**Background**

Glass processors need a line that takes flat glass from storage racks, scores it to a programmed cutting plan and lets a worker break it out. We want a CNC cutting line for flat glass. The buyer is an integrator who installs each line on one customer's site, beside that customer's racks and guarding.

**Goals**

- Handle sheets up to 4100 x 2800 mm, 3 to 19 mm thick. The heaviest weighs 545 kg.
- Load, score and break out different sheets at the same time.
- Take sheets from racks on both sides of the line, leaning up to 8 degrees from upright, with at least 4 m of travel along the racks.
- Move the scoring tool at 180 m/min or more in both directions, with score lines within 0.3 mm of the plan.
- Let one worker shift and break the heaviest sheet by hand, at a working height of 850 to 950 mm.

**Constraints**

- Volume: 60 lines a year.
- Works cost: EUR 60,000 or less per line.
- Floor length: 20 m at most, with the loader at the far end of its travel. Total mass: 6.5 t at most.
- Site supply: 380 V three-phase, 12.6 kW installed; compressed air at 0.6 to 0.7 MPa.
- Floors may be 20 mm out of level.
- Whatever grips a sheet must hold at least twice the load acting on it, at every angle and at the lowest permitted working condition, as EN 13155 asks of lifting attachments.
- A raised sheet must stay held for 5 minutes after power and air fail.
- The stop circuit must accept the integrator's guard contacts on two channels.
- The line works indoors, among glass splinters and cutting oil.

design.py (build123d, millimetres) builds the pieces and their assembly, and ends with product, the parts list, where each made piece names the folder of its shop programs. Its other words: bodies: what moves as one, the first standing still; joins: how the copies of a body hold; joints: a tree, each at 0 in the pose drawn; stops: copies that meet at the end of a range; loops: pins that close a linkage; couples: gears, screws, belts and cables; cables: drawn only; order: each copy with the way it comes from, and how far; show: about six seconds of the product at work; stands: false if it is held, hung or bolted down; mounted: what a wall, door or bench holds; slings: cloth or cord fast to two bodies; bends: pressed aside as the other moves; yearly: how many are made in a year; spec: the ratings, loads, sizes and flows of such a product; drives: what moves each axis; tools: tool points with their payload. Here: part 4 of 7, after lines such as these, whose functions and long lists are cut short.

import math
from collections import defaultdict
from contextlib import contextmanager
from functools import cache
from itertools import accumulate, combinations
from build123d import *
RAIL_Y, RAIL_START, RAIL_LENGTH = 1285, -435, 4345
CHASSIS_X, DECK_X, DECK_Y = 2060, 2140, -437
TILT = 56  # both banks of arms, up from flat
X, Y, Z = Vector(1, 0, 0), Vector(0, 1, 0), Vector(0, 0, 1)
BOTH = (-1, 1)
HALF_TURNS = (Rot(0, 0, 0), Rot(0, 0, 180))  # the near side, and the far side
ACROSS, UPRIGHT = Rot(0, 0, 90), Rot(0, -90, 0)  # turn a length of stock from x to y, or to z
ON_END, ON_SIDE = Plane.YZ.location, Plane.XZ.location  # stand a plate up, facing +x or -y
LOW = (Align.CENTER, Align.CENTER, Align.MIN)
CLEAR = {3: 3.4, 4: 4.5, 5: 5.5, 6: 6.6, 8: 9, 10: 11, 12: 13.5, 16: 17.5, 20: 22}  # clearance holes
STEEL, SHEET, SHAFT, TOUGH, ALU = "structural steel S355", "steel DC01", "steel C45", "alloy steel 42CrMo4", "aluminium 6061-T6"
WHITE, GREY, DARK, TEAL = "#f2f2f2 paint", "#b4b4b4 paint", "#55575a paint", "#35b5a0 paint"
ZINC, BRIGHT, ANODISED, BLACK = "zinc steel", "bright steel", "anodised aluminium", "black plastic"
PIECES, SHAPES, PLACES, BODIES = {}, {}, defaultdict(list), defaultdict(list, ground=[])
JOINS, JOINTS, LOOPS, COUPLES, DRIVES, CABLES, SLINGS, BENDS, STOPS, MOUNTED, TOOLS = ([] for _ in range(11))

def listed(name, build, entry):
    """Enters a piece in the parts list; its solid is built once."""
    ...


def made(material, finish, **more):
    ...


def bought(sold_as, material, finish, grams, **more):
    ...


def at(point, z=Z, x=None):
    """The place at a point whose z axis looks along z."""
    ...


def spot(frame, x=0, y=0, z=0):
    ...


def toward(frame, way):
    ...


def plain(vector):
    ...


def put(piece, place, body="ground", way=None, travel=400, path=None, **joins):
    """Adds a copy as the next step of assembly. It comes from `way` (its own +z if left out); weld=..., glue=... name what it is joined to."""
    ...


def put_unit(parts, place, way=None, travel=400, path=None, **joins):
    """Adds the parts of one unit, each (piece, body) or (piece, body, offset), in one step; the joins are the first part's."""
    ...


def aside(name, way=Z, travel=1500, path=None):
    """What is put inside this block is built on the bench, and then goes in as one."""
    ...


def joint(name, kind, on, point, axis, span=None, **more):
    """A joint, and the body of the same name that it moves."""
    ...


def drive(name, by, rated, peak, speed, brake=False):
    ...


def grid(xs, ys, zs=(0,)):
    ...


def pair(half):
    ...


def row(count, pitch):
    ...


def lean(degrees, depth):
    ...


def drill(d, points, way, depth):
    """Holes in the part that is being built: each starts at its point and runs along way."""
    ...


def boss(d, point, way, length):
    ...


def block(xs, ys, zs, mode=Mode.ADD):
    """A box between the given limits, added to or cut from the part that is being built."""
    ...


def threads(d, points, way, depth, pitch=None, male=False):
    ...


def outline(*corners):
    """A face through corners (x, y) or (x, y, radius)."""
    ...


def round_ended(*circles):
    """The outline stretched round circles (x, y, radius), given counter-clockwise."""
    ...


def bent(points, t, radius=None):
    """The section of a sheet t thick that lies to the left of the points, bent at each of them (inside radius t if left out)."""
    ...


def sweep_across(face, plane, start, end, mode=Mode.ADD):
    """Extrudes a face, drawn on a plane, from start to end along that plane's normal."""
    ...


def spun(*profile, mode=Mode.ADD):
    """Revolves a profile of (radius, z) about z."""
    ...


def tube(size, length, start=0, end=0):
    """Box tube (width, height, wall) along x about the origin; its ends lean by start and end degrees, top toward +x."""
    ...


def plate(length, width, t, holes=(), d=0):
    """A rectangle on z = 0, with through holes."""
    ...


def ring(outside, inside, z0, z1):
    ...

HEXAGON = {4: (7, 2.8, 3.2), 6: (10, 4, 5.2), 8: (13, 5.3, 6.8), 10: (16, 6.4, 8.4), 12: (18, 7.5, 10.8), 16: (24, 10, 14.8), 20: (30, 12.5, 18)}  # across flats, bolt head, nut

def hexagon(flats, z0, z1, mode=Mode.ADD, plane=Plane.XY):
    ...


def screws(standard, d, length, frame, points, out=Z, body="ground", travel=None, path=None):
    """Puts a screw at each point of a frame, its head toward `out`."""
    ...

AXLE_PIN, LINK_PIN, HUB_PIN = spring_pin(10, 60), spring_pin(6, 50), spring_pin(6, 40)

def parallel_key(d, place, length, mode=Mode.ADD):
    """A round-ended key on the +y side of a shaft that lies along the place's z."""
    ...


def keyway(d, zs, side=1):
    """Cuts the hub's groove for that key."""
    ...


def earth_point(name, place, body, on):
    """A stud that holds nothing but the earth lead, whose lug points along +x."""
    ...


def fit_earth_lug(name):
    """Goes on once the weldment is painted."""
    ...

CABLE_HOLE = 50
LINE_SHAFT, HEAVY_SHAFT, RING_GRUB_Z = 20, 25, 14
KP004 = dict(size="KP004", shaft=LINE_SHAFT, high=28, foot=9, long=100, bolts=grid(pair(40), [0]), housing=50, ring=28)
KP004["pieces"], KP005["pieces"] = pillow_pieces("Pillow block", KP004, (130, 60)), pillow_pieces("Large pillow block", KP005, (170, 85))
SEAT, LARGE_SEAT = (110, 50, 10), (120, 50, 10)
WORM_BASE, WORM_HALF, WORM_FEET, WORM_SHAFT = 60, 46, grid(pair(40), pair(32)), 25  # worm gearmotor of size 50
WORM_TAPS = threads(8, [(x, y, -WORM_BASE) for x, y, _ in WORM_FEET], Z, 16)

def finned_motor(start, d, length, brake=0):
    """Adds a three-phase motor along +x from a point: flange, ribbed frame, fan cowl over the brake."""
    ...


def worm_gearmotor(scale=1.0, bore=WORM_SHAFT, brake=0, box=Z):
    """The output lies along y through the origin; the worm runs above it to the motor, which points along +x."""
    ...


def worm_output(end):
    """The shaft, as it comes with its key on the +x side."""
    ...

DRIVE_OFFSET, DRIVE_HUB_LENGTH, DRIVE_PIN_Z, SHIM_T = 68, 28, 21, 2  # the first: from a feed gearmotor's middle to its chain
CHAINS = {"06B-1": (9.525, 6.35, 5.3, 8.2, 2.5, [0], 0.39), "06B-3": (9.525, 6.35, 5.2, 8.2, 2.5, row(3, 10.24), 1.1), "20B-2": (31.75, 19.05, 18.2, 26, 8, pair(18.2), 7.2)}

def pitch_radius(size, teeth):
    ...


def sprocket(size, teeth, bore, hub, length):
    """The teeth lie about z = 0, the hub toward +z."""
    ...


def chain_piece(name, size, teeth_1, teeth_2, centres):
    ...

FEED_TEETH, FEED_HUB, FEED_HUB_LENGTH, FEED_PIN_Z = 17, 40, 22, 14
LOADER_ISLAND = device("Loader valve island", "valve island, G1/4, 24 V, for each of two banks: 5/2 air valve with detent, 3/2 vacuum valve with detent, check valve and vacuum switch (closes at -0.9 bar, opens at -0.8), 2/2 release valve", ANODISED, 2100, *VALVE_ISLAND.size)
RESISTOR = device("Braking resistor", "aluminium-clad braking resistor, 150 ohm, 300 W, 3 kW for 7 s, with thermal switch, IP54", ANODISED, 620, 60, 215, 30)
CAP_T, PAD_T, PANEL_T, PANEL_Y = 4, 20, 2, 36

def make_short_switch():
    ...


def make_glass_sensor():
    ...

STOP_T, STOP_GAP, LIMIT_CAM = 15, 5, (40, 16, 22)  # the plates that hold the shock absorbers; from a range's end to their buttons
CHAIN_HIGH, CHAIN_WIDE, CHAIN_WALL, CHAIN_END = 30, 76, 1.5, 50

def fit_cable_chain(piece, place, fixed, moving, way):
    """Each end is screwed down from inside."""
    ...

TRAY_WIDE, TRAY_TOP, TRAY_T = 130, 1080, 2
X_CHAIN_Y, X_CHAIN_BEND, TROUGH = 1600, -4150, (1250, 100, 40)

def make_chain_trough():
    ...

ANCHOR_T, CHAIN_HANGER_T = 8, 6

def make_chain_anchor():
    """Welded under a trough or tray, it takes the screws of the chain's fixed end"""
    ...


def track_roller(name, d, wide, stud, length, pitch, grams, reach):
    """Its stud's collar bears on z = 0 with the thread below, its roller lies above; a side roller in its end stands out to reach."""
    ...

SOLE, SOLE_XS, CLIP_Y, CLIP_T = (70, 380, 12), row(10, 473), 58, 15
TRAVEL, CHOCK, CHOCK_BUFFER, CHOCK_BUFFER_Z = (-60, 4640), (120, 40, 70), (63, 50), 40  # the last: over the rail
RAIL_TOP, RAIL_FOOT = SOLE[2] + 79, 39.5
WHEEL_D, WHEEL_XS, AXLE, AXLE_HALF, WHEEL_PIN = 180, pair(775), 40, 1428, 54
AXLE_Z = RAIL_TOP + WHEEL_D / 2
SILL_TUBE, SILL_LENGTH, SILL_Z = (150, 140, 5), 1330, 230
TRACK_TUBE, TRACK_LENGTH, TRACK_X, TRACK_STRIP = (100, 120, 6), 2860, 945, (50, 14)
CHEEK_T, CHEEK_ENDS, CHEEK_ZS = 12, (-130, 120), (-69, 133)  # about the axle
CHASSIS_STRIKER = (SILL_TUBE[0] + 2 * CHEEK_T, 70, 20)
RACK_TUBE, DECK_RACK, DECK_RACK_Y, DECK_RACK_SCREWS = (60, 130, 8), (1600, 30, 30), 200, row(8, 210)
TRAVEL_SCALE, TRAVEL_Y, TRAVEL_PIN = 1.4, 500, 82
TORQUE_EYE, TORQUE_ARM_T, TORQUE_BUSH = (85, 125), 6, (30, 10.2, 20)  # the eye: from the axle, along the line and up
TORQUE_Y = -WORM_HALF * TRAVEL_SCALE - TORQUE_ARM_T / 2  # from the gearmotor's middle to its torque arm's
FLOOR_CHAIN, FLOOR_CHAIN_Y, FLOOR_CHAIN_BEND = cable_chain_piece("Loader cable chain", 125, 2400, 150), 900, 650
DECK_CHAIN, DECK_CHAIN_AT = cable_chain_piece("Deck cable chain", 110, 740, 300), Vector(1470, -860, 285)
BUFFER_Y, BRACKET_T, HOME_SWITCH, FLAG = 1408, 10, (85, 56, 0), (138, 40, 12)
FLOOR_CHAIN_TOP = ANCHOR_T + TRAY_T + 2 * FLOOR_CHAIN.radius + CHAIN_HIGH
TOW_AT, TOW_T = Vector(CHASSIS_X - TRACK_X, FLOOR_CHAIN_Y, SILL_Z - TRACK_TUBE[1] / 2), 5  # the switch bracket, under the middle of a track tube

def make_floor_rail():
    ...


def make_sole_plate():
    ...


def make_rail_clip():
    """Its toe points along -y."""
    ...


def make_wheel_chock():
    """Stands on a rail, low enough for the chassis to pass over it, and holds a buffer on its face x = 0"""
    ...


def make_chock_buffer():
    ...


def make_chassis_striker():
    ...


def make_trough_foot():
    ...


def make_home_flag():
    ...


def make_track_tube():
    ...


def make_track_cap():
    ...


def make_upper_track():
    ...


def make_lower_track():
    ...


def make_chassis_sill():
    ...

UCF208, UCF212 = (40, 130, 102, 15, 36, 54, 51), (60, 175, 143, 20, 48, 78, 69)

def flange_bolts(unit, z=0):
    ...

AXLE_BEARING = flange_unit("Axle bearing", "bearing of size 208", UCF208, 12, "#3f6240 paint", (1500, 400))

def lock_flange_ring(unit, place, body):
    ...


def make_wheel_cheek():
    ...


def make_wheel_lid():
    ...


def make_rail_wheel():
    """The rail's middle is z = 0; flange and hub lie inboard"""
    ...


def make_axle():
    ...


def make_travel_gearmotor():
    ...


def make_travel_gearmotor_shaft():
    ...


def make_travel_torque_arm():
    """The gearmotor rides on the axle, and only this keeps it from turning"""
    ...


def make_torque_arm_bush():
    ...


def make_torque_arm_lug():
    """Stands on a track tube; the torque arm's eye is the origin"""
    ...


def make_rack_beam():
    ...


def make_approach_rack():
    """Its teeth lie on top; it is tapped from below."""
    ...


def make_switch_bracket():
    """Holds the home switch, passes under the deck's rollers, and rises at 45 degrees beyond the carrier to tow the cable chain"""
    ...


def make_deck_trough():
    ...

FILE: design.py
def build_track():
    rails = []
    for k in range(2):
        for y in pair(RAIL_Y):
            middle = Pos(RAIL_START + (k + 0.5) * RAIL_LENGTH, y)
            MOUNTED.extend(put(make_sole_plate, middle * Pos(x)) for x in SOLE_XS)
            rails.append(put(make_floor_rail, middle * Pos(0, 0, SOLE[2])))
            clips = [middle * Pos(x, 0, SOLE[2]) * turn * Pos(0, CLIP_Y) for x in SOLE_XS for turn in HALF_TURNS]
            for clip in clips:
                put(make_rail_clip, clip, path=[toward(clip, Y) * 20, Z * 100], clamp=rails[-1])
            screws("ISO4017", 10, 25, Pos(0, 0, CLIP_T), [clip.position for clip in clips])
    for k, (s, turn) in enumerate(zip(BOTH, HALF_TURNS[::-1])):
        x = CHASSIS_X + TRAVEL[k] + WHEEL_XS[k] + s * (CHEEK_ENDS[1] + CHASSIS_STRIKER[2] + STOP_GAP + CHOCK_BUFFER[1])
        for y, rail in zip(pair(RAIL_Y), rails[2 * k:]):
            chock = Pos(x, y, RAIL_TOP) * turn
            put(make_wheel_chock, chock, weld=rail)
            put(make_chock_buffer, chock * at((0, 0, CHOCK_BUFFER_Z), -X), travel=40)
    end = Pos(FLOOR_CHAIN_BEND + FLOOR_CHAIN.lower, FLOOR_CHAIN_Y, ANCHOR_T)
    feet = [put(make_trough_foot, end * Pos(-x)) for x in (0, 1200, 2400)]
    MOUNTED.extend(feet)
    first = put(make_chain_trough, end, weld=feet[:2])
    second = put(make_chain_trough, end * Pos(-TROUGH[0]), weld=[first, *feet[1:]])
    flag = (TOW_AT.X + HOME_SWITCH[0], FLOOR_CHAIN_Y + TROUGH[1] / 2, ANCHOR_T + TRAY_T + FLAG[0] / 2)
    put(make_home_flag, at(flag, Y, Z), way=Z, weld=second)
    return rails


def fit_axle_bearing(face, chassis, axle):
    put_unit(zip(AXLE_BEARING, (chassis, axle)), face, travel=100)
    screws("ISO4017", 12, 30, face, flange_bolts(UCF208, UCF208[3]), Z, chassis, path=[toward(face, Z) * 100, -Z * 300])

def build_chassis(rails):
    """Gives the approach rack."""
    travel = joint("loader travel", "slide", "ground", (CHASSIS_X, 0, AXLE_Z), X, TRAVEL, lifts_off=True)
    home, top = Pos(CHASSIS_X), SILL_Z + SILL_TUBE[1] / 2
    track_low = SILL_Z - TRACK_TUBE[1] / 2
    with aside("chassis", Z, 1000):
        sills = [put(make_chassis_sill, home * Pos(0, y, SILL_Z), travel) for y in pair(RAIL_Y)]
        put(make_rack_beam, home * Pos(0, 0, top - RACK_TUBE[1] / 2) * ACROSS, travel, weld=sills)
        end = Pos(DECK_CHAIN_AT + Y * DECK_CHAIN.lower - Z * (DECK_CHAIN.radius + CHAIN_HIGH / 2 + TRAY_T)) * ACROSS
        near = put(make_deck_trough, end, travel, weld=sills[0])
        put(make_deck_trough, Pos(2 * DECK_CHAIN_AT.X) * HALF_TURNS[1] * end, travel, weld=[sills[1], near])
        put(make_chain_anchor, end, travel, -Z, weld=near)
        tubes = []
        for turn in HALF_TURNS[::-1]:
            end, cheeks = home * turn, []
            for y in pair(RAIL_Y):
                sill = sills[spot(end, 0, y).Y > 0]
                box = [put(make_wheel_cheek, end * Pos(WHEEL_XS[1], y + v, AXLE_Z) * ON_SIDE, travel, Z, weld=sill) for v in pair((SILL_TUBE[0] + CHEEK_T) / 2)]
                put(make_wheel_lid, end * Pos(WHEEL_XS[1] + sum(CHEEK_ENDS) / 2, y, top), travel, weld=box)
                put(make_chassis_striker, end * Pos(WHEEL_XS[1] + CHEEK_ENDS[1], y, track_low - CHASSIS_STRIKER[1] / 2) * ON_END, travel, travel=100, weld=box)
                cheeks += box
            tubes.append(put(make_track_tube, end * Pos(TRACK_X, 0, SILL_Z) * ACROSS, travel, toward(end, X), weld=cheeks))
            strips = end * Pos(TRACK_X + (TRACK_TUBE[0] + TRACK_STRIP[0]) / 2) * ACROSS
            put(make_lower_track, strips * Pos(0, 0, track_low), travel, toward(end, X), weld=tubes[-1])
            put(make_upper_track, strips * Pos(0, 0, track_low + TRACK_TUBE[1] - TRACK_STRIP[1]), travel, toward(end, X), weld=tubes[-1])
            for s in BOTH:
                put(make_track_cap, end * at((TRACK_X, s * TRACK_LENGTH / 2, SILL_Z), Y * s), travel, weld=tubes[-1])
        motor = home * Pos(WHEEL_XS[1], TRAVEL_Y, AXLE_Z) * Rot(0, 180, 0)
        eye = Pos(motor.position + Vector(TORQUE_EYE[0], TORQUE_Y, TORQUE_EYE[1])) * ON_SIDE
        put(make_torque_arm_lug, eye * Pos(0, 0, TORQUE_BUSH[2] / 2), travel, Z, weld=tubes[1])
        bracket = Pos(TOW_AT)
        put(make_switch_bracket, bracket, travel, -Z, weld=tubes[0])
        earth_point("chassis", home * at((-450, RAIL_Y - SILL_TUBE[0] / 2, SILL_Z), -Y, -X), travel, sills[1])
        fit_earth_lug("chassis")
        put(make_short_switch, bracket * Pos(HOME_SWITCH), travel, travel=200)
        rack = put(make_approach_rack, home * Pos(0, DECK_RACK_Y, top) * ACROSS, travel)
        screws("ISO4762", 8, 20, home * Pos(0, DECK_RACK_Y, top - RACK_TUBE[2]), grid([0], DECK_RACK_SCREWS), -Z, travel, 150)
        for x, name in zip(WHEEL_XS, ("idle axle", "driven axle")):
            middle = home * Pos(x, 0, AXLE_Z)
            joint(name, "hinge", travel, middle.position, Y)
            seats = [middle * at((0, s * RAIL_Y, 0), -Y * s, Z) for s in BOTH]
            wheels = [put(make_rail_wheel, place, name, -Z, 250) for place in seats]
            hubs = list(zip(wheels, pair(RAIL_Y - WHEEL_PIN)))
            inner, outer = ([middle * at((0, s * (RAIL_Y + side * (SILL_TUBE[0] / 2 + CHEEK_T)), 0), Y * s * side, -X * s * side) for s in BOTH] for side in BOTH)
            for face in inner:
                fit_axle_bearing(face, travel, name)
            if x > 0:
                arm = [(make_travel_torque_arm, travel, Pos(0, TORQUE_Y) * ON_SIDE), (make_torque_arm_bush, travel, Pos(-TORQUE_EYE[0], TORQUE_Y, -TORQUE_EYE[1]) * ON_SIDE)]
                parts = put_unit([(make_travel_gearmotor, travel), (make_travel_gearmotor_shaft, name), *arm], motor, -Z)[:2]
                screws("ISO4017", 10, 35, eye, [(0, 0, -TORQUE_BUSH[2] / 2)], -Z, travel)
                drive(travel, parts, 1390, 2080, 440, brake=True)
                hubs.append((parts[1], TRAVEL_Y + TRAVEL_PIN))
            axle = put(make_axle, middle * at((0, 0, 0), Y, Z), name, -Y, 3000)
            for hub, y in hubs:
                put(AXLE_PIN, middle * Pos(0, y), name, -Z, 150, press=[hub, axle])
            for face in outer:
                fit_axle_bearing(face, travel, name)
            for face in inner + outer:
                lock_flange_ring(UCF208, face, name)
            COUPLES.append(dict(follows=name, drive=travel, between=[wheels[0], rails[0]], friction=True))
    fit_cable_chain(FLOOR_CHAIN, Pos(FLOOR_CHAIN_BEND, FLOOR_CHAIN_Y, FLOOR_CHAIN_TOP - FLOOR_CHAIN.radius - CHAIN_HIGH / 2), "ground", travel, -X)
    return rack


# ================================================================ Loader: deck and conveyor
# On the deck, x and y count from its middle. The far bank of arms is the near one, turned half round.
DECK = Pos(DECK_X, DECK_Y)
SIDE_TUBE, SIDE_Y, DECK_HALF, DECK_UNDER = (80, 140, 5), 650, 1630, 420
DECK_TOP, DECK_Z = DECK_UNDER + SIDE_TUBE[1], DECK_UNDER + SIDE_TUBE[1] / 2
DECK_TIES, SPINE_TUBE = (-1590, -740, 740, 1590), (80, 100, 5)
TANK_HOLE, TANK_HOLE_X, TANK_HOLE_YS = 16, -80, pair(30)  # between the vacuum tanks' tubes: along a spine, and across a carrier, where one of the two meets the spine's
CARRIER_TUBE, CARRIER_X, CARRIER_LENGTH, ROLLER_YS = (120, 120, 5), 1135, 1640, pair(620)
ROLLER_Z, ROLLER_PLATE_T = SILL_Z - TRACK_TUBE[1] / 2 + TRACK_STRIP[1] + 45, 25
SPACER_TUBE, BED_T = (80, 60, 4), 20
BED_TOP = DECK_UNDER - SPACER_TUBE[1]
SHAFT_GAPS = (252, 357, 347.5, 442.5, 442.5, 442.5, 442.5, 347.5, 357)  # each suits an even number of links: 70, 92, 90 and 110
SHAFT_XS, SHAFT_Z, WHEEL_YS = list(accumulate(SHAFT_GAPS, initial=-sum(SHAFT_GAPS[:5]))), 845, row(6, 308)
POST_TUBE, POST_TOP = (50, 50, 3), SHAFT_Z - KP004["high"] - SEAT[2]
CHAIN_OFF, TENSIONER_SCREWS = 62, grid([0], (-60, -90))  # from a post's middle to a chain beside it; below the shaft
OUTSIDE, INSIDE = SIDE_Y + CHAIN_OFF, SIDE_Y - CHAIN_OFF
CHAIN_YS = [-OUTSIDE, OUTSIDE, -OUTSIDE, INSIDE, OUTSIDE, -OUTSIDE, INSIDE, OUTSIDE, -OUTSIDE]  # from each shaft to the next, where no arm comes down
TENSIONERS = [(SHAFT_XS[k + (y != OUTSIDE)], math.copysign(SIDE_Y, y), 1 if y == OUTSIDE else -1) for k, y in enumerate(CHAIN_YS)]  # each chain's: its post, and the side of that
NOSE_LENGTH, BRACE_RISE, BRACE_TUBE = 280, 150, (40, 40, 3)
FEED_SHIMS = 4
FEED_AT = (SHAFT_XS[-2], -80, DECK_UNDER + FEED_SHIMS * SHIM_T + WORM_BASE)  # the conveyor gearmotor's sprocket: 92 links
APPROACH_AT = (CHASSIS_X - DECK_X - 95, 200, BED_TOP + WORM_BASE)
WHEEL_HUB, WHEEL_RIM, WHEEL_TREAD, WHEEL_WIDE, WHEEL_SCREW_Z = 32, 104, 120, 20, 19
DECK_ROLLER = track_roller("Deck roller", 90, 40, 24, 25, 1.5, (600, 1450), CARRIER_X - CARRIER_TUBE[0] / 2 - ROLLER_PLATE_T - TRACK_X - TRACK_TUBE[0] / 2 - 1)
SHAFT_CHAINS = {gap: chain_piece(f"Conveyor chain {int(gap)}", "06B-1", FEED_TEETH, FEED_TEETH, gap) for gap in sorted(set(SHAFT_GAPS))}
FEED_CHAIN = chain_piece("Conveyor drive chain", "06B-3", FEED_TEETH, FEED_TEETH, SHAFT_Z - FEED_AT[2])
CABINET_BOLTS, CABLE_WAY, MOUTH, ISLAND_Y = grid([0], pair(590), pair(35)), 810, (620, 650), 300
TIE_LAYOUT, TANK_PORT_Y, TANK_TEE_Z = [(LOADER_ISLAND, ISLAND_Y), (RESISTOR, -170), (RESISTOR, -430)], 430, 17  # on the last tie


@made(STEEL, WHITE)
def make_deck_side():
    with BuildPart() as part:
        add(tube(SIDE_TUBE, 2 * DECK_HALF))
        drill(CABLE_HOLE, grid((*pair(CABLE_WAY), 1565), [-SIDE_TUBE[0] / 2]), Y, SIDE_TUBE[0])
        drill(CABLE_HOLE, [(DECK_CHAIN_AT.X - DECK_X, 0, -SIDE_TUBE[1] / 2)], Z, SIDE_TUBE[2])
    return part.part


@made(STEEL, WHITE)
def make_deck_tie():
    """Welded airtight between the deck's sides, it opens into a spine and is part of a vacuum tank"""
    with BuildPart() as part:
        add(tube(SIDE_TUBE, 2 * SIDE_Y - SIDE_TUBE[0]))
        drill(TANK_HOLE, [(0, -SIDE_TUBE[0] / 2, (SPINE_TUBE[1] - SIDE_TUBE[1]) / 2)], Y, SIDE_TUBE[2])
    return part.part


@made(STEEL, WHITE)
def make_cabinet_tie():
    with BuildPart() as part:
        add(tube(SIDE_TUBE, 2 * SIDE_Y - SIDE_TUBE[0]))
        drill(5, [(y, -SIDE_TUBE[0] / 2, z) for _, y, z in CABINET_BOLTS], Y, SIDE_TUBE[2])
        drill(4, [(y + v, 0, SIDE_TUBE[1] / 2) for piece, y in TIE_LAYOUT for _, v, _ in piece.screws], -Z, SIDE_TUBE[2])
    return part.part


@made(STEEL, WHITE)
def make_deck_spine():
    with BuildPart() as part:
        add(tube(SPINE_TUBE, DECK_TIES[3] - DECK_TIES[2] - SIDE_TUBE[0]))  # low, for the levers of the flat arms
        drill(TANK_HOLE, [(TANK_HOLE_X, 0, -SPINE_TUBE[1] / 2)], Z, SPINE_TUBE[2])
    return part.part


@made(STEEL, WHITE)
def make_deck_cap():
    return plate(SIDE_TUBE[0] - 4, SIDE_TUBE[1] - 4, CAP_T)


@made(STEEL, WHITE)
def make_duct_cap():
    """Set into the end of a deck side, it lets the cables into the cabinet"""
    wide, high, wall = SIDE_TUBE
    with BuildPart() as part:
        with BuildSketch():
            RectangleRounded(wide - 2 * wall, high - 2 * wall, 3)
        extrude(amount=-CAP_T)
        block([y - SIDE_Y for y in MOUTH], pair(55), (-CAP_T, 0), Mode.SUBTRACT)
    return part.part


@made(STEEL, WHITE)
def make_carrier():
    """With its caps, the spine above it and the plain ties at that, it is welded airtight and leak-tested: these are the two vacuum tanks, of 47 and 36 litres"""
    with BuildPart() as part:
        add(tube(CARRIER_TUBE, CARRIER_LENGTH))
        drill(16, [(TANK_PORT_Y, 0, CARRIER_TUBE[1] / 2)], -Z, CARRIER_TUBE[2])
        drill(TANK_HOLE, grid([0], TANK_HOLE_YS, [CARRIER_TUBE[1] / 2]), -Z, CARRIER_TUBE[2])
    return part.part


@bought("push-in tee M16 x 1.5 for hose 10, with sealing ring, for vacuum", "brass", BLACK, 45, threads=threads(16, [(0, 0, 0)], -Z, 8, 1.5, True))
def make_vacuum_tank_tee():
    with BuildPart() as part:
        boss(16, (0, 0, -8), Z, 8 + TANK_TEE_Z)
        hexagon(21, 0, 6)
        boss(18, (0, -26, TANK_TEE_Z), Y, 52)
        drill(8, [(0, -26, TANK_TEE_Z)], Y, 52)
        drill(7, [(0, 0, -8)], Z, 8 + TANK_TEE_Z)
    return part.part


@made(STEEL, WHITE)
def make_carrier_cap():
    return plate(CARRIER_TUBE[0] - 4, CARRIER_TUBE[1] - 4, CAP_T)


@made(STEEL, WHITE)
def make_roller_plate():
    with BuildPart() as part:
        extrude(outline((-55, -48, 20), (55, -48, 20), (55, 175), (-55, 175)), ROLLER_PLATE_T)
        drill(24, [(0, 0, 0)], Z, ROLLER_PLATE_T)
    return part.part


@made(STEEL, WHITE)
def make_bed_spacer():
    return tube(SPACER_TUBE, 1080)


@made(STEEL, WHITE)
def make_approach_bed():
    with BuildPart() as part:
        add(plate(2 * SIDE_Y + SIDE_TUBE[0], 100, BED_T))
        drill(CLEAR[8], [(APPROACH_AT[1] + x, y, 0) for x, y, _ in WORM_FEET], Z, BED_T)
    return part.part


@made(STEEL, WHITE)
def make_feed_motor_seat():
    with BuildPart() as part:
        block(pair(60), (-SIDE_Y - 30, 30), (-SEAT[2], 0))
        drill(CLEAR[8], [(x, FEED_AT[1] - DRIVE_OFFSET + y, 0) for x, y, _ in WORM_FEET], -Z, SEAT[2])
    return part.part


@made(STEEL, WHITE)
def make_post():
    return tube(POST_TUBE, POST_TOP - DECK_TOP)


@made(STEEL, WHITE)
def make_tensioner_post():
    with BuildPart() as part:
        add(make_post())
        drill(6, [(SHAFT_Z + z - (POST_TOP + DECK_TOP) / 2, -POST_TUBE[0] / 2, 0) for _, z, _ in TENSIONER_SCREWS], Y, POST_TUBE[0])
    return part.part


@bought("automatic chain tensioner for 06B-1, sprung polyethylene shoe, 40 N, travel 30, on its bracket", "steel", "#d8dade paint", 260)
def make_chain_tensioner():
    """It lies on a post, with the shaft as its origin, and presses the chain's upper run outward"""
    run, chain_z = pitch_radius("06B-1", FEED_TEETH) - CHAINS["06B-1"][3] / 2, CHAIN_OFF - POST_TUBE[0] / 2
    with BuildPart() as part:
        extrude(outline((15, -102, 5), (15, -48, 5), (-40, -48), (-55, 6), (-105, 6), (-105, -20), (-15, -102)), 4)
        block((-105, -55), (-14, 6), (4, chain_z + 8))
        sweep_across(outline((-103, 6), (-57, 6), (-66, run, 12), (-94, run, 12)), Plane.XY, chain_z - 7, chain_z + 7)
        drill(CLEAR[6], TENSIONER_SCREWS, Z, 4)
    return part.part


@made(STEEL, WHITE)
def make_spine_post():
    return tube(POST_TUBE, POST_TOP - DECK_UNDER - SPINE_TUBE[1])


@made(STEEL, WHITE)
def make_nose_arm():
    return tube(POST_TUBE, NOSE_LENGTH)


@made(STEEL, WHITE)
def make_nose_brace():
    return tube(BRACE_TUBE, BRACE_RISE * math.sqrt(2), 45, -45)


@made(STEEL, WHITE)
def make_post_tie():
    return tube(BRACE_TUBE, SIDE_Y - POST_TUBE[0])


@made(SHAFT, "#8f8a84 steel")
def make_conveyor_shaft():
    """All are drilled alike, for every place that a sprocket can have."""
    with BuildPart() as part:
        Cylinder(LINE_SHAFT / 2, 2 * WHEEL_YS[-1] + WHEEL_WIDE + 4)
        drill(6, [(-LINE_SHAFT, 0, -y - math.copysign(FEED_PIN_Z if y in CHAIN_YS else DRIVE_PIN_Z, y)) for y in sorted({*CHAIN_YS, FEED_AT[1]})], X, 2 * LINE_SHAFT)
    return part.part


def wheel_hub_body():
    """Rim, web, six ribs on each side and a boss, as cast: all lean from the web's middle, and the bore is cored small."""
    half, rim, hub, end, core = WHEEL_WIDE / 2, WHEEL_RIM / 2, WHEEL_HUB / 2, WHEEL_SCREW_Z + 7, LINE_SHAFT / 2 - 1
    pocket = lambda s, top: [(hub - lean(2, top - 2), s * top), (hub, s * 2, 1.2), (rim - 4, s * 2, 1.2), (rim - 4 + lean(3, half - 2), s * half), (rim - lean(2, half), s * half)]
    with BuildPart() as part:
        spun((core, 0), (core + lean(3, half), -half), *pocket(-1, half), (rim, 0), *pocket(1, end)[::-1], (core + lean(1.5, end), end))
        top = 1.8 - lean(3, half - 1)
        rib = outline((-1.8, 0), (-top, 1 - half), (top, 1 - half), (1.8, 0), (top, half - 1), (-top, half - 1))
        for k in range(6):
            sweep_across(rib, Plane(Rot(0, 0, 60 * k) * ON_END), hub - 2, rim - 2)
    return part.part


@made("aluminium A380", "#7b7b7b aluminium")
def make_wheel_hub():
    with BuildPart() as part:
        add(wheel_hub_body())
        drill(LINE_SHAFT, [(0, 0, -WHEEL_WIDE)], Z, 3 * WHEEL_WIDE)
        drill(6, [(0, 0, WHEEL_SCREW_Z)], Y, WHEEL_HUB)
    return part.part


@made("TPU", "#e2403e rubber")
def make_wheel_tyre():
    half, rim, tread = WHEEL_WIDE / 2, WHEEL_RIM / 2, WHEEL_TREAD / 2
    with BuildPart() as part:
        spun((rim - lean(2, half), -half), (tread - lean(2, half), -half, 4), (tread, 0), (tread - lean(2, half), half, 4), (rim - lean(2, half), half), (rim, 0))
    return part.part


APPROACH_MOTOR = "helical-worm gear motor, 80:1, 380 V 0.37 kW, 17.5 rpm, 150 N m, shaft 25 with key, with brake and absolute encoder"


@bought(APPROACH_MOTOR, "aluminium", "#e4e4e4 paint", 14500, threads=WORM_TAPS)
def make_approach_gearmotor():
    return worm_gearmotor(brake=50)


@bought(APPROACH_MOTOR, "steel", BRIGHT, 940)
def make_approach_gearmotor_shaft():
    return worm_output(110)


# ================================================================ Loader: tilting banks
# On an arm, x runs along the beam from the arm's middle, y along the arm from the beam's middle, z toward the cups.
PIVOT_Y, PIVOT_Z, BEAM_AT = -1020, 515, (70, 100)  # the tilt axis, and the beam's middle as seen from it
PIVOT_TUBE, PIVOT_ENDS, ARM_XS, HINGE_XS = (110, 110, 6), (-1575, 1195), (-1420, -185, 1050), (-1070, 220, 1150)
ARM_WIDE, ARM_T, ARM_FACE, ARM_TIP = 125, 4, 130, 975
BAR_FACE, BAR_EDGE, BAR_ENDS, CUP_YS, CUP_FACE = 185, 138, (90, 1600), (150, 382, 613, 845, 1077, 1308, 1540), 262
LOWER_PIVOT, UPPER_PIVOT, LINK, LEVER_TAIL, CYLINDER_FOOT = Vector(35, 85), Vector(935, 85), Vector(185, 75), Vector(-70, -130), Vector(450, -10)
LINK_T, BUSH, REACH = 12, (20, 24, 30, 3, 5), 39.5  # the bushes: bore, seat, flange, its thickness, length in the seat
LINK_X, REACH_STROKE, TORQUE_TUBE = ARM_WIDE / 2 + BUSH[3] + 0.5, 100, (32, 5)
HORN, CRANK_AT, CRANK, TILT_ROD, CRANK_X = Vector(112, 80), Vector(-465, 595), 205, 578, 330
FORK_T, EYE_T, FORK_GAP, BIG_PIN, BIG_BUSH, HINGE_SEAT = 15, 25, 27, 25, 32, 42
CRANK_PLATES, CRANK_PLATE_T, CRANK_ENDS, TILT_CHAIN_X = (50, 420), 20, (-20, 656), 560
GEARBOX_AT, TILT_TEETH, TILT_HUBS = Vector(400, 12, BED_TOP + 212), (13, 26), ((100, 75), (120, 92))  # the hubs: across, and from the chain's middle
CRANK_KEY, CRANK_KEY_X, GEARBOX_FOOT, JACK_AT, JACK_BLOCK = 125, 588, (-130, 200), (95, -155, 20), (40, 40, 25)
GEARBOX_BED, BED_RIB, THRUST_BAR, PUMP_INLET = 240, (80, 20), (110, 20, 15), (-65, 55, 245)
GEARBOX_FEET, PUMP_AT, PUMP_FEET = grid(pair(90), (-100, 170)), (GEARBOX_AT.X, -245, BED_TOP), grid(pair(60), pair(50))
TILT_CHAIN = chain_piece("Tilt chain", "20B-2", *TILT_TEETH, round((CRANK_AT - Vector(GEARBOX_AT.Y, GEARBOX_AT.Z)).length, 2))
TILT_MOTOR = "helical-bevel gear motor size 87, 197:1, 380 V 1.5 kW, 4.8 rpm, 2700 N m, shaft 60 with key, overhung load 40 kN, with brake and absolute encoder"


def through_arm(d, points):
    drill(d, [(-ARM_WIDE, p.X, p.Y) for p in points], X, 2 * ARM_WIDE)


def channel(face, edge, start, end):
    half = ARM_WIDE / 2
    sweep_across(bent([(half, edge), (half, face), (-half, face), (-half, edge)], ARM_T, 6), Plane.XZ, -end, -start)


@made(STEEL, WHITE)
def make_pivot_beam():
    return tube(PIVOT_TUBE, PIVOT_ENDS[1] - PIVOT_ENDS[0])


@made(STEEL, WHITE)
def make_pivot_cap():
    return plate(PIVOT_TUBE[0] - 4, PIVOT_TUBE[1] - 4, CAP_T)


def arm_half(keep):
    """The arm's channel is too deep for the brake, so it is welded along the middle of its web."""
    half = PIVOT_TUBE[0] / 2
    with BuildPart() as part:
        channel(ARM_FACE, -50, -half, ARM_TIP)
        sweep_across(outline((-half, half), (-half, -50), (half, -50), (half, half)), Plane.YZ, -ARM_WIDE, ARM_WIDE, Mode.SUBTRACT)
        sweep_across(outline((330, -50), (ARM_TIP, -50), (ARM_TIP, 55), (490, -42)), Plane.YZ, -ARM_WIDE, ARM_WIDE, Mode.SUBTRACT)
        through_arm(BUSH[1], (LOWER_PIVOT, UPPER_PIVOT))
        through_arm(BUSH[0], [CYLINDER_FOOT])
        block(pair(35), (-10, 140), (ARM_FACE - ARM_T, ARM_FACE), Mode.SUBTRACT)
        split(bisect_by=Plane.YZ, keep=keep)
    return part.part


@made(STEEL, "#e6e6e6 paint")
def make_left_arm_half():
    return arm_half(Keep.BOTTOM)


@made(STEEL, "#e6e6e6 paint")
def make_right_arm_half():
    return arm_half(Keep.TOP)


FEELER_Y = 266  # it looks out between the two lowest cups


@made(STEEL, "#b0b0b0 paint")
def make_cup_bar():
    with BuildPart() as part:
        channel(BAR_FACE, BAR_EDGE, *BAR_ENDS)
        sweep_across(outline((BAR_ENDS[1] - 30, BAR_EDGE), (BAR_ENDS[1], BAR_EDGE), (BAR_ENDS[1], BAR_EDGE + 25)), Plane.YZ, -ARM_WIDE, ARM_WIDE, Mode.SUBTRACT)
        through_arm(BUSH[1], (LOWER_PIVOT + LINK, UPPER_PIVOT + LINK))
        drill(CLEAR[20], grid([0], CUP_YS, [BAR_FACE]), -Z, ARM_T)
        drill(12, [(0, FEELER_Y, BAR_FACE)], -Z, ARM_T)
        drill(CLEAR[5], grid(pair(17), [FEELER_Y], [BAR_FACE]), -Z, ARM_T)
    return part.part


def flat_link(t, *eyes):
    """A plate stretched round eyes (point, radius, bore), centred on z = 0."""
    with BuildPart() as part:
        extrude(round_ended(*[(p.X, p.Y, radius) for p, radius, _ in eyes]), t / 2, both=True)
        for p, _, bore in eyes:
            if bore:
                drill(bore, [(p.X, p.Y, -t)], Z, 2 * t)
    return part.part


LINK_ZINC, ORIGIN = "#c6c9d6 steel", Vector(0, 0)


@made(STEEL, "#c6c9d6 paint")
def make_lower_link():
    with BuildPart() as part:
        add(flat_link(LINK_T, (ORIGIN, 27, BUSH[0]), (LINK, 20, BUSH[0])))
        across = LINK.normalized().rotate(Axis.Z, 90)
        drill(6, [across * -30], across, 60)
    return part.part


@made(STEEL, LINK_ZINC)
def make_upper_link():
    return flat_link(LINK_T, (ORIGIN, 22, BUSH[0]), (LINK, 20, BUSH[0]))


@made(STEEL, LINK_ZINC)
def make_reach_lever():
    with BuildPart() as part:
        for end in (LINK, LEVER_TAIL):
            add(flat_link(LINK_T, (ORIGIN, 27, BUSH[0]), (end, 20, BUSH[0])))
    return part.part


@made(STEEL, "#c6c9d6 paint")
def make_torque_tube():
    """Welded between the lower links of two arms, so that the outer arms' cylinders lift the middle cup bar too."""
    (d, wall), half = TORQUE_TUBE, (ARM_XS[1] - ARM_XS[0]) / 2 - LINK_X - LINK_T
    return ring(d, d - 2 * wall, -half, half)


@made(SHAFT, BRIGHT)
def make_reach_shaft():
    """Drawn bar h9. The arms are reamed in line after welding, and 40 N bend it by the half millimetre that may be left between them."""
    with BuildPart() as part:
        Cylinder(BUSH[0] / 2, ARM_XS[2] - ARM_XS[0] + 2 * (LINK_X + LINK_T + 8))
        drill(6, grid([-BUSH[0]], [0], [x - ARM_XS[1] + d for x in ARM_XS for d in pair(LINK_X + LINK_T / 2)]), X, 2 * BUSH[0])
    return part.part


def headed_pin(d, grip, groove):
    """The head bears on z = 0; the groove for a DIN 471 circlip begins at the grip's end. The shank is 0.03 under its bore."""
    r, end = d / 2 - 0.015, -grip - 0.2
    with BuildPart() as part:
        spun((0, 5), (r + 3, 5), (r + 4, 4), (r + 4, 0), (r, 0), (r, end), (groove / 2, end), (groove / 2, end - 1.3), (r, end - 1.3), (r, end - 4), (r - 1, end - 5), (0, end - 5))
    return part.part


PIN_GRIPS = dict(link=2 * (LINK_X + LINK_T), cylinder=ARM_WIDE + 0.8, tilt=FORK_GAP + 2 * FORK_T + 0.8)
GROOVES = {20: 19, 25: 23.9}


@made(TOUGH, LINK_ZINC)
def make_link_pin():
    return headed_pin(20, PIN_GRIPS["link"], GROOVES[20])


@made(TOUGH, LINK_ZINC)
def make_cylinder_pin():
    return headed_pin(20, PIN_GRIPS["cylinder"], GROOVES[20])


@made(TOUGH, LINK_ZINC)
def make_tilt_pin():
    return headed_pin(BIG_PIN, PIN_GRIPS["tilt"], GROOVES[BIG_PIN])


def circlip(d):
    with BuildPart() as part:
        add(ring(d + 7, GROOVES[d], -1.2, 0))
        block((0, d), pair(1.5), (-2, 1), Mode.SUBTRACT)
    return part.part


CIRCLIPS = {d: listed(f"Circlip {d}", lambda d=d: circlip(d), dict(bought=f"shaft circlip DIN 471 {d} x 1.2", material="spring steel", finish="blackened steel", grams=d / 8)) for d in GROOVES}


def fit_pins(piece, d, grip, places, body):
    """Each place is the pin's middle; its head lies toward +z."""
    pins = [put(piece, place * Pos(0, 0, grip / 2), body, travel=grip + 15) for place in places]
    for place, pin in zip(places, pins):
        put(CIRCLIPS[d], place * Pos(0, 0, -grip / 2 - 0.25), body, toward(place, -Z), 12, snap=pin)
    return pins


@bought("flanged self-lubricating bronze bush 20 x 24 x 8, flange 30 x 3", "bronze", "bronze", 15)
def make_link_bush():
    bore, seat, flange, thick, length = BUSH
    with BuildPart() as part:
        spun((bore / 2 + 0.02, -length), (seat / 2 + 0.02, -length), (seat / 2 + 0.02, 0), (flange / 2, 0), (flange / 2, thick - 0.1), (bore / 2 + 0.02, thick - 0.1))
    return part.part


@bought("self-lubricating high-strength bronze bush 25 x 32 x 25, 100 MPa", "bronze", "bronze", 64)
def make_tilt_bush():
    return ring(BIG_BUSH + 0.05, BIG_PIN + 0.04, -EYE_T / 2, EYE_T / 2)


@bought("spherical plain bearing GEEW 25 ES, 25 x 42 x 25, 48 kN, with grease groove", "bearing steel 100Cr6", "blackened steel", 130)
def make_hinge_bearing():
    """Lets each of a bank's three hinges find the line of the others. Its two rings are drawn as one"""
    return ring(HINGE_SEAT + 0.03, BIG_PIN + 0.04, -EYE_T / 2, EYE_T / 2)


HINGE_EYE = 44
NIPPLE_AT = -Vector(BEAM_AT) - X * HINGE_EYE  # on the eye's unloaded side; it looks outward when the bank lies flat


@made(STEEL, WHITE)
def make_hinge_lug():
    under = -PIVOT_TUBE[1] / 2 - 10
    with BuildPart() as part:
        add(flat_link(EYE_T, (-Vector(BEAM_AT), HINGE_EYE, HINGE_SEAT), (Vector(35, under), 10, 0), (Vector(-35, under), 10, 0)))
        drill(8, [NIPPLE_AT], X, HINGE_EYE)  # leads the grease to the bearing's groove
    return part.part


@bought("grease nipple DIN 71412 A, M8 x 1", "steel", ZINC, 4, threads=threads(8, [(0, 0, 0)], -Z, 5.5, 1, True))
def make_grease_nipple():
    with BuildPart() as part:
        spun((0, -5.5), (4, -5.5), (4, 3), (2.4, 5.5), (3.25, 7.5), (2, 9.5), (0, 9.5))
        hexagon(9, 0, 3)
        Hole(1)
    return part.part


@made(STEEL, WHITE)
def make_hinge_bracket():
    """From the deck's side to the tilt axis, which is the origin."""
    root = -PIVOT_Y - SIDE_Y - SIDE_TUBE[0] / 2
    with BuildPart() as part:
        extrude(outline((-36, 36, 35), (-36, -36, 35), (60, -36), (root, DECK_UNDER + 10 - PIVOT_Z), (root, 36)), FORK_T / 2, both=True)
        drill(BIG_PIN, [(0, 0, -FORK_T)], Z, 2 * FORK_T)
        drill(56, [(root - 85, -20, -FORK_T)], Z, 2 * FORK_T)
    return part.part


@made(STEEL, WHITE)
def make_horn():
    half = PIVOT_TUBE[0] / 2
    with BuildPart() as part:
        add(flat_link(FORK_T, (HORN, 35, BIG_PIN), (Vector(half - 10, 30), 15, 0), (Vector(half - 10, -40), 15, 0)))
        split(bisect_by=Plane.YZ.offset(half), keep=Keep.TOP)
    return part.part


@made(STEEL, WHITE)
def make_tilt_rod():
    with BuildPart() as part:
        add(flat_link(EYE_T, (ORIGIN, 33, BIG_BUSH), (Vector(TILT_ROD, 0), 33, BIG_BUSH)))
        for s in BOTH:
            sweep_across(outline((30, s * 40), (70, s * 22, 40), (TILT_ROD - 70, s * 22, 40), (TILT_ROD - 30, s * 40)), Plane.XY, -EYE_T, EYE_T, Mode.SUBTRACT)
    return part.part


@made(STEEL, WHITE)
def make_crank_web():
    return flat_link(FORK_T, (ORIGIN, 58, UCF212[0] + 0.3), (Vector(CRANK, 0), 33, BIG_PIN))


@made(TOUGH, BRIGHT)
def make_crank_shaft():
    with BuildPart() as part:
        Cylinder(UCF212[0] / 2, CRANK_ENDS[1] - CRANK_ENDS[0], align=LOW)
        for turn in HALF_TURNS:
            parallel_key(UCF212[0], Pos(0, 0, CRANK_KEY_X - CRANK_ENDS[0]) * turn, CRANK_KEY, Mode.SUBTRACT)
    return part.part


@bought("parallel key DIN 6885 A 18 x 11 x 125", "steel C45", BRIGHT, 188)
def make_crank_key():
    with BuildPart() as part:
        parallel_key(UCF212[0], Pos(), CRANK_KEY)
    return part.part


@made(STEEL, WHITE)
def make_thrust_bar():
    return plate(*THRUST_BAR)  # beside a crank bearing, it takes the 72 kN of rod and chain off the bolts


@made(STEEL, WHITE)
def make_bed_rib():
    return plate(2 * SIDE_Y - SIDE_TUBE[0], *BED_RIB)


@made(STEEL, WHITE)
def make_jack_block():
    return plate(*JACK_BLOCK, [(0, 0, 0)], 16)  # its screw tightens the tilt chain and holds the gearmotor against it


@made(STEEL, WHITE)
def make_crank_plate():
    """The crank shaft's axis is the origin; it enters from above."""
    back, foot = -SIDE_Y + SIDE_TUBE[0] / 2 - CRANK_AT.X, BED_TOP - CRANK_AT.Y
    with BuildPart() as part:
        extrude(outline((back, foot), (135, foot), (110, 95, 10), (-95, 95, 10), (back, -30)), CRANK_PLATE_T)
        with BuildSketch():
            with Locations((0, 60)):
                SlotCenterToCenter(120, 66, rotation=90)
        extrude(amount=CRANK_PLATE_T, mode=Mode.SUBTRACT)
        drill(16, flange_bolts(UCF212), Z, CRANK_PLATE_T)
    return part.part


@made(STEEL, WHITE)
def make_gearbox_bed():
    with BuildPart() as part:
        add(plate(GEARBOX_BED, 2 * SIDE_Y + SIDE_TUBE[0], BED_T, [(x, PUMP_AT[1] + y, 0) for x, y, _ in PUMP_FEET], CLEAR[8]))
        with BuildSketch():
            with Locations(*[(x, GEARBOX_AT.Y + y) for x, y, _ in GEARBOX_FEET]):
                SlotCenterToCenter(16, CLEAR[16], rotation=90)
        extrude(amount=BED_T, mode=Mode.SUBTRACT)
    return part.part

@bought(TILT_MOTOR, "cast iron", "#24509a paint", 118000, threads=threads(16, [(x, y, -212) for x, y, _ in GEARBOX_FEET], Z, 30))
def make_tilt_gearmotor():
    """The output lies along x through the origin; the motor points along +y."""
    with BuildPart() as part:
        sweep_across(outline((-125, -212), (195, -212), (195, 70, 20), (120, 128, 20), (-125, 128, 20)), Plane.YZ, -100, 100)
        block(pair(115), GEARBOX_FOOT, (-212, -180))
        for z in (-110, -40, 100):
            block(pair(108), (-133, 110), (z, z + 14))  # ribs
        boss(170, (-115, 0, 0), X, 230)
        boss(250, (0, 195, -20), Y, 30)
        with Locations(Rot(0, 0, 90)):
            add(tilt_motor())
        drill(70.1, [(115, 0, 0)], -X, 200)
        drill(16, [(x, y, -212) for x, y, _ in GEARBOX_FEET], Z, 30)
    return part.part


def tilt_motor():
    with BuildPart() as part:
        finned_motor((225, 0, -20), 190, 290, 50)
        block((270, 380), pair(55), (55, 125))  # terminal box
    return part.part


@bought(TILT_MOTOR, "steel", BRIGHT, 7900)
def make_tilt_gearmotor_shaft():
    with BuildPart() as part:
        boss(70, (-84, 0, 0), X, 202)
        boss(UCF212[0], (0, 0, 0), X, 235)
        parallel_key(UCF212[0], Pos(178) * ON_END, 100)
    return part.part


def tilt_sprocket(name, k, keys, grams):
    (hub, length), bore = TILT_HUBS[k], UCF212[0]
    grub = (hub / 2, 0, length - 18)

    def build():
        with BuildPart() as part:
            add(sprocket("20B-2", TILT_TEETH[k], bore, hub, length))
            for side in keys:
                keyway(bore, pair(length), side)
            drill(10, [grub], -X, hub / 2)
        return part.part
    sold_as = f"sprocket 20B-2, {TILT_TEETH[k]} teeth, bore 60, with {'two keyways' if len(keys) > 1 else 'keyway'} and set screw hole"
    piece = listed(name, build, dict(bought=sold_as, material="steel C45", finish="grey steel", grams=grams, threads=threads(10, [grub], -X, (hub - bore) / 2)))
    piece.grub = (bore / 2 + 20, 0, grub[2])
    return piece


GEARBOX_SPROCKET, CRANK_SPROCKET = tilt_sprocket("Gearbox sprocket", 0, [1], 5900), tilt_sprocket("Crank sprocket", 1, BOTH, 28000)


def fit_tilt_sprocket(piece, place, body):
    copy = put(piece, place, body, travel=150)
    screws("ISO4026", 10, 20, place, [piece.grub], X, body, 50)
    return copy


@bought("oil-sealed rotary vane vacuum pump, 380 V 0.75 kW, 25 m3/h, to -0.99 bar, with filter, check valve and vacuum switch", "cast iron", "#19b0d8 paint", 19000, threads=threads(8, PUMP_FEET, Z, 16))
def make_vacuum_pump():
    with BuildPart() as part:
        block(pair(75), pair(62), (0, 110))
        boss(170, (-115, 0, 130), X, 100)
        finned_motor((-15, 0, 130), 150, 135)
        boss(50, PUMP_INLET, -Z, 90)  # inlet filter
        drill(8, PUMP_FEET, Z, 16)
    return part.part


REACH_CYLINDER = "ISO 15552 air cylinder 100 x 100, double acting, 4712 N at 6 bar, with rear eye and rod eye"
CYLINDER_SPAN, BARREL = (UPPER_PIVOT + LEVER_TAIL - CYLINDER_FOOT).length, (79, 141 + REACH_STROKE)
REACH_PORTS, G_HALF, LOCK_VALVE_HIGH = grid((60, BARREL[1] + 19), [57]), 20.96, 22


@bought("pilot-operated check valve G1/2 with throttle, for hose 8", "brass", "chrome", 110, threads=threads(G_HALF, [(0, 0, 0)], -Z, 9, 1.814, True))
def make_reach_check_valve():
    """One in each port, opened by the other's air: if the supply fails or a hose bursts, the cylinder keeps its air and the sheet its place"""
    with BuildPart() as part:
        boss(G_HALF, (0, 0, -9), Z, 9 + LOCK_VALVE_HIGH)
        hexagon(27, 0, 12)
    return part.part


@bought(REACH_CYLINDER, "aluminium", "#5c5c5e paint", 4300, threads=threads(G_HALF, REACH_PORTS, -Y, 12, 1.814))
def make_reach_cylinder():
    """The rear eye lies along z through the origin; the rod points along +x."""
    with BuildPart() as part:
        Cylinder(20, 116)
        block((0, 41), pair(20), pair(58))
        for x in (41, BARREL[1]):
            sweep_across(outline(*[(a * 57, b * 57, 12) for a, b in ((1, 1), (-1, 1), (-1, -1), (1, -1))]), Plane.YZ, x, x + 38)
        boss(55, (BARREL[1] + 38, 0, 0), X, 32)
        block(BARREL, pair(46), pair(46))
        drill(25.1, [(BARREL[1] + 70, 0, 0)], -X, 220)
        drill(BUSH[0], [(0, 0, -58)], Z, 116)
        drill(G_HALF, REACH_PORTS, -Y, 12)
    return part.part


@bought(REACH_CYLINDER, "aluminium", "#e8e8e8 aluminium", 1100)
def make_reach_cylinder_barrel():
    with BuildPart() as part:
        sweep_across(outline(*[(a * 53, b * 53, 16) for a, b in ((1, 1), (-1, 1), (-1, -1), (1, -1))]), Plane.YZ, *BARREL)
        block(BARREL, pair(46), pair(46), Mode.SUBTRACT)
    return part.part


@bought(REACH_CYLINDER, "chromed steel C45", "chrome", 1400)
def make_reach_cylinder_rod():
    with BuildPart() as part:
        boss(25, (92, 0, 0), X, CYLINDER_SPAN - 110)
        hexagon(30, CYLINDER_SPAN - 85, CYLINDER_SPAN - 55, plane=Plane.YZ)
        with Locations((CYLINDER_SPAN, 0)):
            Cylinder(25, 25)
            Hole(BUSH[0] / 2)
    return part.part


CUP_BODY, CUP_LIP, CUP_SEAL = 190, 210, 206  # the thin sealing lip flares beyond the body
CUP = f"suction cup {CUP_LIP}, nitrile, sealing on {CUP_SEAL}, on sprung swivel stem M20 with G1/4 port"
CUP_BACK, STEM_END, TEE_Z, G_QUARTER = CUP_FACE - BAR_FACE - 30, -28, -17, 13.16
# A bank lifts once its vacuum switch closes, at -0.9 bar. The switch opens at -0.8 bar: tilt and travel then stop, the console warns, and the sheet can only be set down.


@bought(CUP, "rubber NBR", "#262626 rubber", 640)
def make_suction_cup():
    rim = ((CUP_BODY / 2, 16, 2), (CUP_BODY / 2, 22), (CUP_LIP / 2, 28), (CUP_LIP / 2, 30, 1), (CUP_SEAL / 2, 30))
    with BuildPart() as part:
        spun(*[(r, CUP_BACK + z, *more) for r, z, *more in ((10, 0), (88, 0, 4), (88, 12), *rim, (84, 26), (78, 18), (42, 18), (38, 24), (10, 24))])
    return part.part


@bought(CUP, "steel", ZINC, 760, threads=threads(20, [(0, 0, 0)], -Z, -STEM_END, male=True) + threads(G_QUARTER, [(0, 0, STEM_END)], Z, 10, 1.337))
def make_cup_stem():
    """Its collar bears on the cup bar at z = 0."""
    with BuildPart() as part:
        spun((3, STEM_END + 10), (G_QUARTER / 2, STEM_END + 10), (G_QUARTER / 2, STEM_END), (10, STEM_END), (10, 0), (20, 0), (20, 6), (12, 6), (12, CUP_BACK - 12), (30, CUP_BACK - 8), (55, CUP_BACK - 3), (55, CUP_BACK), (10, CUP_BACK), (10, CUP_BACK + 26), (3, CUP_BACK + 26))
    return part.part


@bought("serrated flange nut DIN 6923 M20, flange 43", "steel", ZINC, 80, threads=threads(20, [(0, 0, 0)], Z, 20))
def make_cup_nut():
    with BuildPart() as part:
        spun((0, 0), (21.4, 0), (21.4, 3), (15, 6), (0, 6))
        hexagon(HEXAGON[20][0], 0, 20)
        Hole(10)
    return part.part


@bought("push-in tee G1/4 for hose 8, with a flow valve that shuts off an uncovered or leaking cup; the last on a bar has a blanking plug", "brass", BLACK, 34, threads=threads(G_QUARTER, [(0, 0, 0)], Z, 8, 1.337, True))
def make_cup_tee():
    with BuildPart() as part:
        boss(G_QUARTER, (0, 0, 8), -Z, 8 - TEE_Z)
        hexagon(17, -6, 0)
        boss(14, (0, -22, TEE_Z), Y, 44)
        drill(6, [(0, -22, TEE_Z)], Y, 44)
        drill(5, [(0, 0, 8)], -Z, 8 - TEE_Z)
    return part.part


def crank_pin_at(horn):
    """Where the crank pin stands, above the line from the crank's axis to the horn's pin."""
    reach = horn - CRANK_AT
    angle = math.degrees(math.acos((reach.length ** 2 + CRANK ** 2 - TILT_ROD ** 2) / (2 * reach.length * CRANK)))
    return CRANK_AT + reach.normalized().rotate(Axis.Z, -angle) * CRANK


def sideways(frame, x, point, heading=X):
    """The place at (y, z) = point in a frame, with its z axis along the frame's x and its x axis along heading."""
    return frame * Pos(x) * ON_END * at(point, Z, heading.normalized())


def build_arm(side, k, frame):
    """The cup bar of one arm, on its two pairs of links."""
    tilt, reach, axis = f"{side} tilt", f"{side} reach", toward(frame, X)
    bar = joint(f"{side} cup bar {k + 1}", "hinge", reach, sideways(frame, 0, LOWER_PIVOT + LINK).position, axis)
    upper = joint(f"{side} upper link {k + 1}", "hinge", tilt, sideways(frame, 0, UPPER_PIVOT).position, axis)
    LOOPS.append(dict(between=[upper, bar], at=plain(sideways(frame, 0, UPPER_PIVOT + LINK).position), axis=plain(axis)))
    if k != 1:
        place = sideways(frame, 0, CYLINDER_FOOT, UPPER_PIVOT + LEVER_TAIL - CYLINDER_FOOT)
        barrel = joint(f"{side} cylinder {k + 1}", "hinge", tilt, place.position, axis)
        piston = joint(f"{side} piston {k + 1}", "slide", barrel, place.position, toward(place, X), (0, REACH_STROKE))
        LOOPS.append(dict(between=[upper, piston], at=plain(spot(place, CYLINDER_SPAN)), axis=plain(axis)))
        with aside(barrel, toward(frame, -Z), 400):
            parts = put_unit([(make_reach_cylinder, barrel), (make_reach_cylinder_barrel, barrel), (make_reach_cylinder_rod, piston)], place)
            for port in REACH_PORTS:
                put(make_reach_check_valve, place * at(port, Y), barrel, travel=30)
        fit_pins(make_cylinder_pin, 20, PIN_GRIPS["cylinder"], [place], tilt)
        if k == 0:
            drive(reach, parts[::2], 1270, 1480, 30)  # both cylinders together, at 6 and at 7 bar
    with aside(bar, toward(frame, Z), 400):
        channel_copy = put(make_cup_bar, frame, bar)
        bush_arm(frame, (LOWER_PIVOT + LINK, UPPER_PIVOT + LINK), bar, [channel_copy] * 2)
        for y in CUP_YS:
            put_unit([(make_cup_stem, bar), (make_suction_cup, bar)], frame * Pos(0, y, BAR_FACE), travel=60)
        for y in CUP_YS:
            put(make_cup_nut, frame * at((0, y, BAR_FACE - ARM_T), -Z), bar, travel=60)
        for y in CUP_YS:
            put(make_cup_tee, frame * Pos(0, y, BAR_FACE + STEM_END), bar, toward(frame, -Z), 40)
        if k == 1:
            put(make_glass_sensor, frame * at((0, FEELER_Y, BAR_FACE - ARM_T), -Z), bar, travel=60)
    for x in pair(LINK_X + LINK_T / 2):
        put(make_upper_link if k == 1 else make_reach_lever, sideways(frame, x, UPPER_PIVOT), upper, axis * math.copysign(1, x), 50)
    fit_pins(make_link_pin, 20, PIN_GRIPS["link"], [sideways(frame, 0, UPPER_PIVOT + p) for p in (ORIGIN, LINK, LEVER_TAIL)[:2 + (k != 1)]], upper)
    fit_pins(make_link_pin, 20, PIN_GRIPS["link"], [sideways(frame, 0, LOWER_PIVOT + LINK)], reach)


def bush_arm(frame, points, body, holders):
    for s, holder in zip(BOTH, holders):
        for p in points:
            put(make_link_bush, frame * at((s * ARM_WIDE / 2, p.X, p.Y), X * s), body, travel=20, press=holder)


def build_bank(side, half):
    axis, pivot = toward(half, X), half * Pos(0, PIVOT_Y, PIVOT_Z)
    beam = pivot * Rot(TILT, 0, 0) * Pos(0, *BEAM_AT)
    tilt = joint(f"{side} tilt", "hinge", "approach", pivot.position, axis, (-TILT, 100 - TILT))
    reach = joint(f"{side} reach", "hinge", tilt, sideways(beam, 0, LOWER_PIVOT).position, axis, (0, REACH))
    frames = [beam * Pos(x) for x in ARM_XS]
    with aside(f"{side} bank", path=[toward(beam, Z) * 300, Z * 2000]):
        tube_copy = put(make_pivot_beam, beam * Pos(sum(PIVOT_ENDS) / 2), tilt)
        for s, x in zip(BOTH, PIVOT_ENDS):
            put(make_pivot_cap, beam * at((x, 0, 0), X * s), tilt, weld=tube_copy)
        lugs = [put(make_hinge_lug, sideways(beam, x, ORIGIN), tilt, toward(beam, -Z), weld=tube_copy) for x in HINGE_XS]
        for x in pair((FORK_GAP + FORK_T) / 2):
            put(make_horn, sideways(beam, CRANK_X + x, ORIGIN), tilt, toward(beam, Y), weld=tube_copy)
        lefts = [put(make_left_arm_half, frame, tilt, weld=tube_copy) for frame in frames]
        arms = [(left, put(make_right_arm_half, frame, tilt, weld=[tube_copy, left])) for frame, left in zip(frames, lefts)]
        for x, lug in zip(HINGE_XS, lugs):
            put(make_hinge_bearing, sideways(beam, x, -Vector(BEAM_AT)), tilt, travel=40, press=lug)
            put(make_grease_nipple, sideways(beam, x, ORIGIN) * at(NIPPLE_AT, -X), tilt, travel=20)
        for frame, arm in zip(frames, arms):
            bush_arm(frame, (LOWER_PIVOT, UPPER_PIVOT), tilt, arm)
        seats = [sideways(frame, x, LOWER_PIVOT) for frame in frames for x in pair(LINK_X + LINK_T / 2)]
        links = [put(make_lower_link, seats[0], reach, toward(beam, Z))]
        for k in range(2):
            with aside(f"{side} link pair {k + 1}", toward(beam, Z), 400):
                between = put(make_torque_tube, sideways(beam, sum(ARM_XS[k:k + 2]) / 2, LOWER_PIVOT), reach)
                links += [put(make_lower_link, seat, reach, axis * s, 50, weld=between) for s, seat in zip(BOTH, seats[2 * k + 1:])]
        links.append(put(make_lower_link, seats[-1], reach, toward(beam, Z)))
        across = LINK.normalized().rotate(Axis.Z, 90)
        shaft = put(make_reach_shaft, sideways(beam, ARM_XS[1], LOWER_PIVOT, across), reach, travel=3000)
        for seat, link in zip(seats, links):
            put(LINK_PIN, seat * at((0, 0, 0), across, Z), reach, travel=80, press=[link, shaft])
        for k, frame in enumerate(frames):
            build_arm(side, k, frame)
    fit_pins(make_tilt_pin, BIG_PIN, PIN_GRIPS["tilt"], [sideways(pivot, x, ORIGIN) for x in HINGE_XS], "approach")
    TOOLS.append({"on": f"Suction cup-{len(PLACES['Suction cup']) - 10}", "at": plain(spot(beam, ARM_XS[1], 1250, CUP_FACE)), "payload_kg": 545})  # a sheet of 4100 x 2800 x 19

    horn = Vector(PIVOT_Y, PIVOT_Z) + (Vector(BEAM_AT) + HORN).rotate(Axis.Z, TILT)
    pin, crank = crank_pin_at(horn), f"{side} crank"
    link = joint(f"{side} tilt rod", "hinge", tilt, sideways(half, CRANK_X, horn).position, axis)
    LOOPS.append(dict(between=[link, crank], at=plain(sideways(half, CRANK_X, pin).position), axis=plain(axis)))
    with aside(link, Z, 1200):
        place = sideways(half, CRANK_X, horn, pin - horn)
        rod_copy = put(make_tilt_rod, place, link)
        for x in (0, TILT_ROD):
            put(make_tilt_bush, place * Pos(x), link, travel=40, press=rod_copy)
    fit_pins(make_tilt_pin, BIG_PIN, PIN_GRIPS["tilt"], [sideways(half, CRANK_X, horn)], tilt)
    fit_pins(make_tilt_pin, BIG_PIN, PIN_GRIPS["tilt"], [sideways(half, CRANK_X, pin)], crank)


def jack_place(half):
    """The jack block's face that looks away from the gearmotor."""
    return half * Pos(GEARBOX_AT.X, 0, BED_TOP) * at(JACK_AT, -Y)
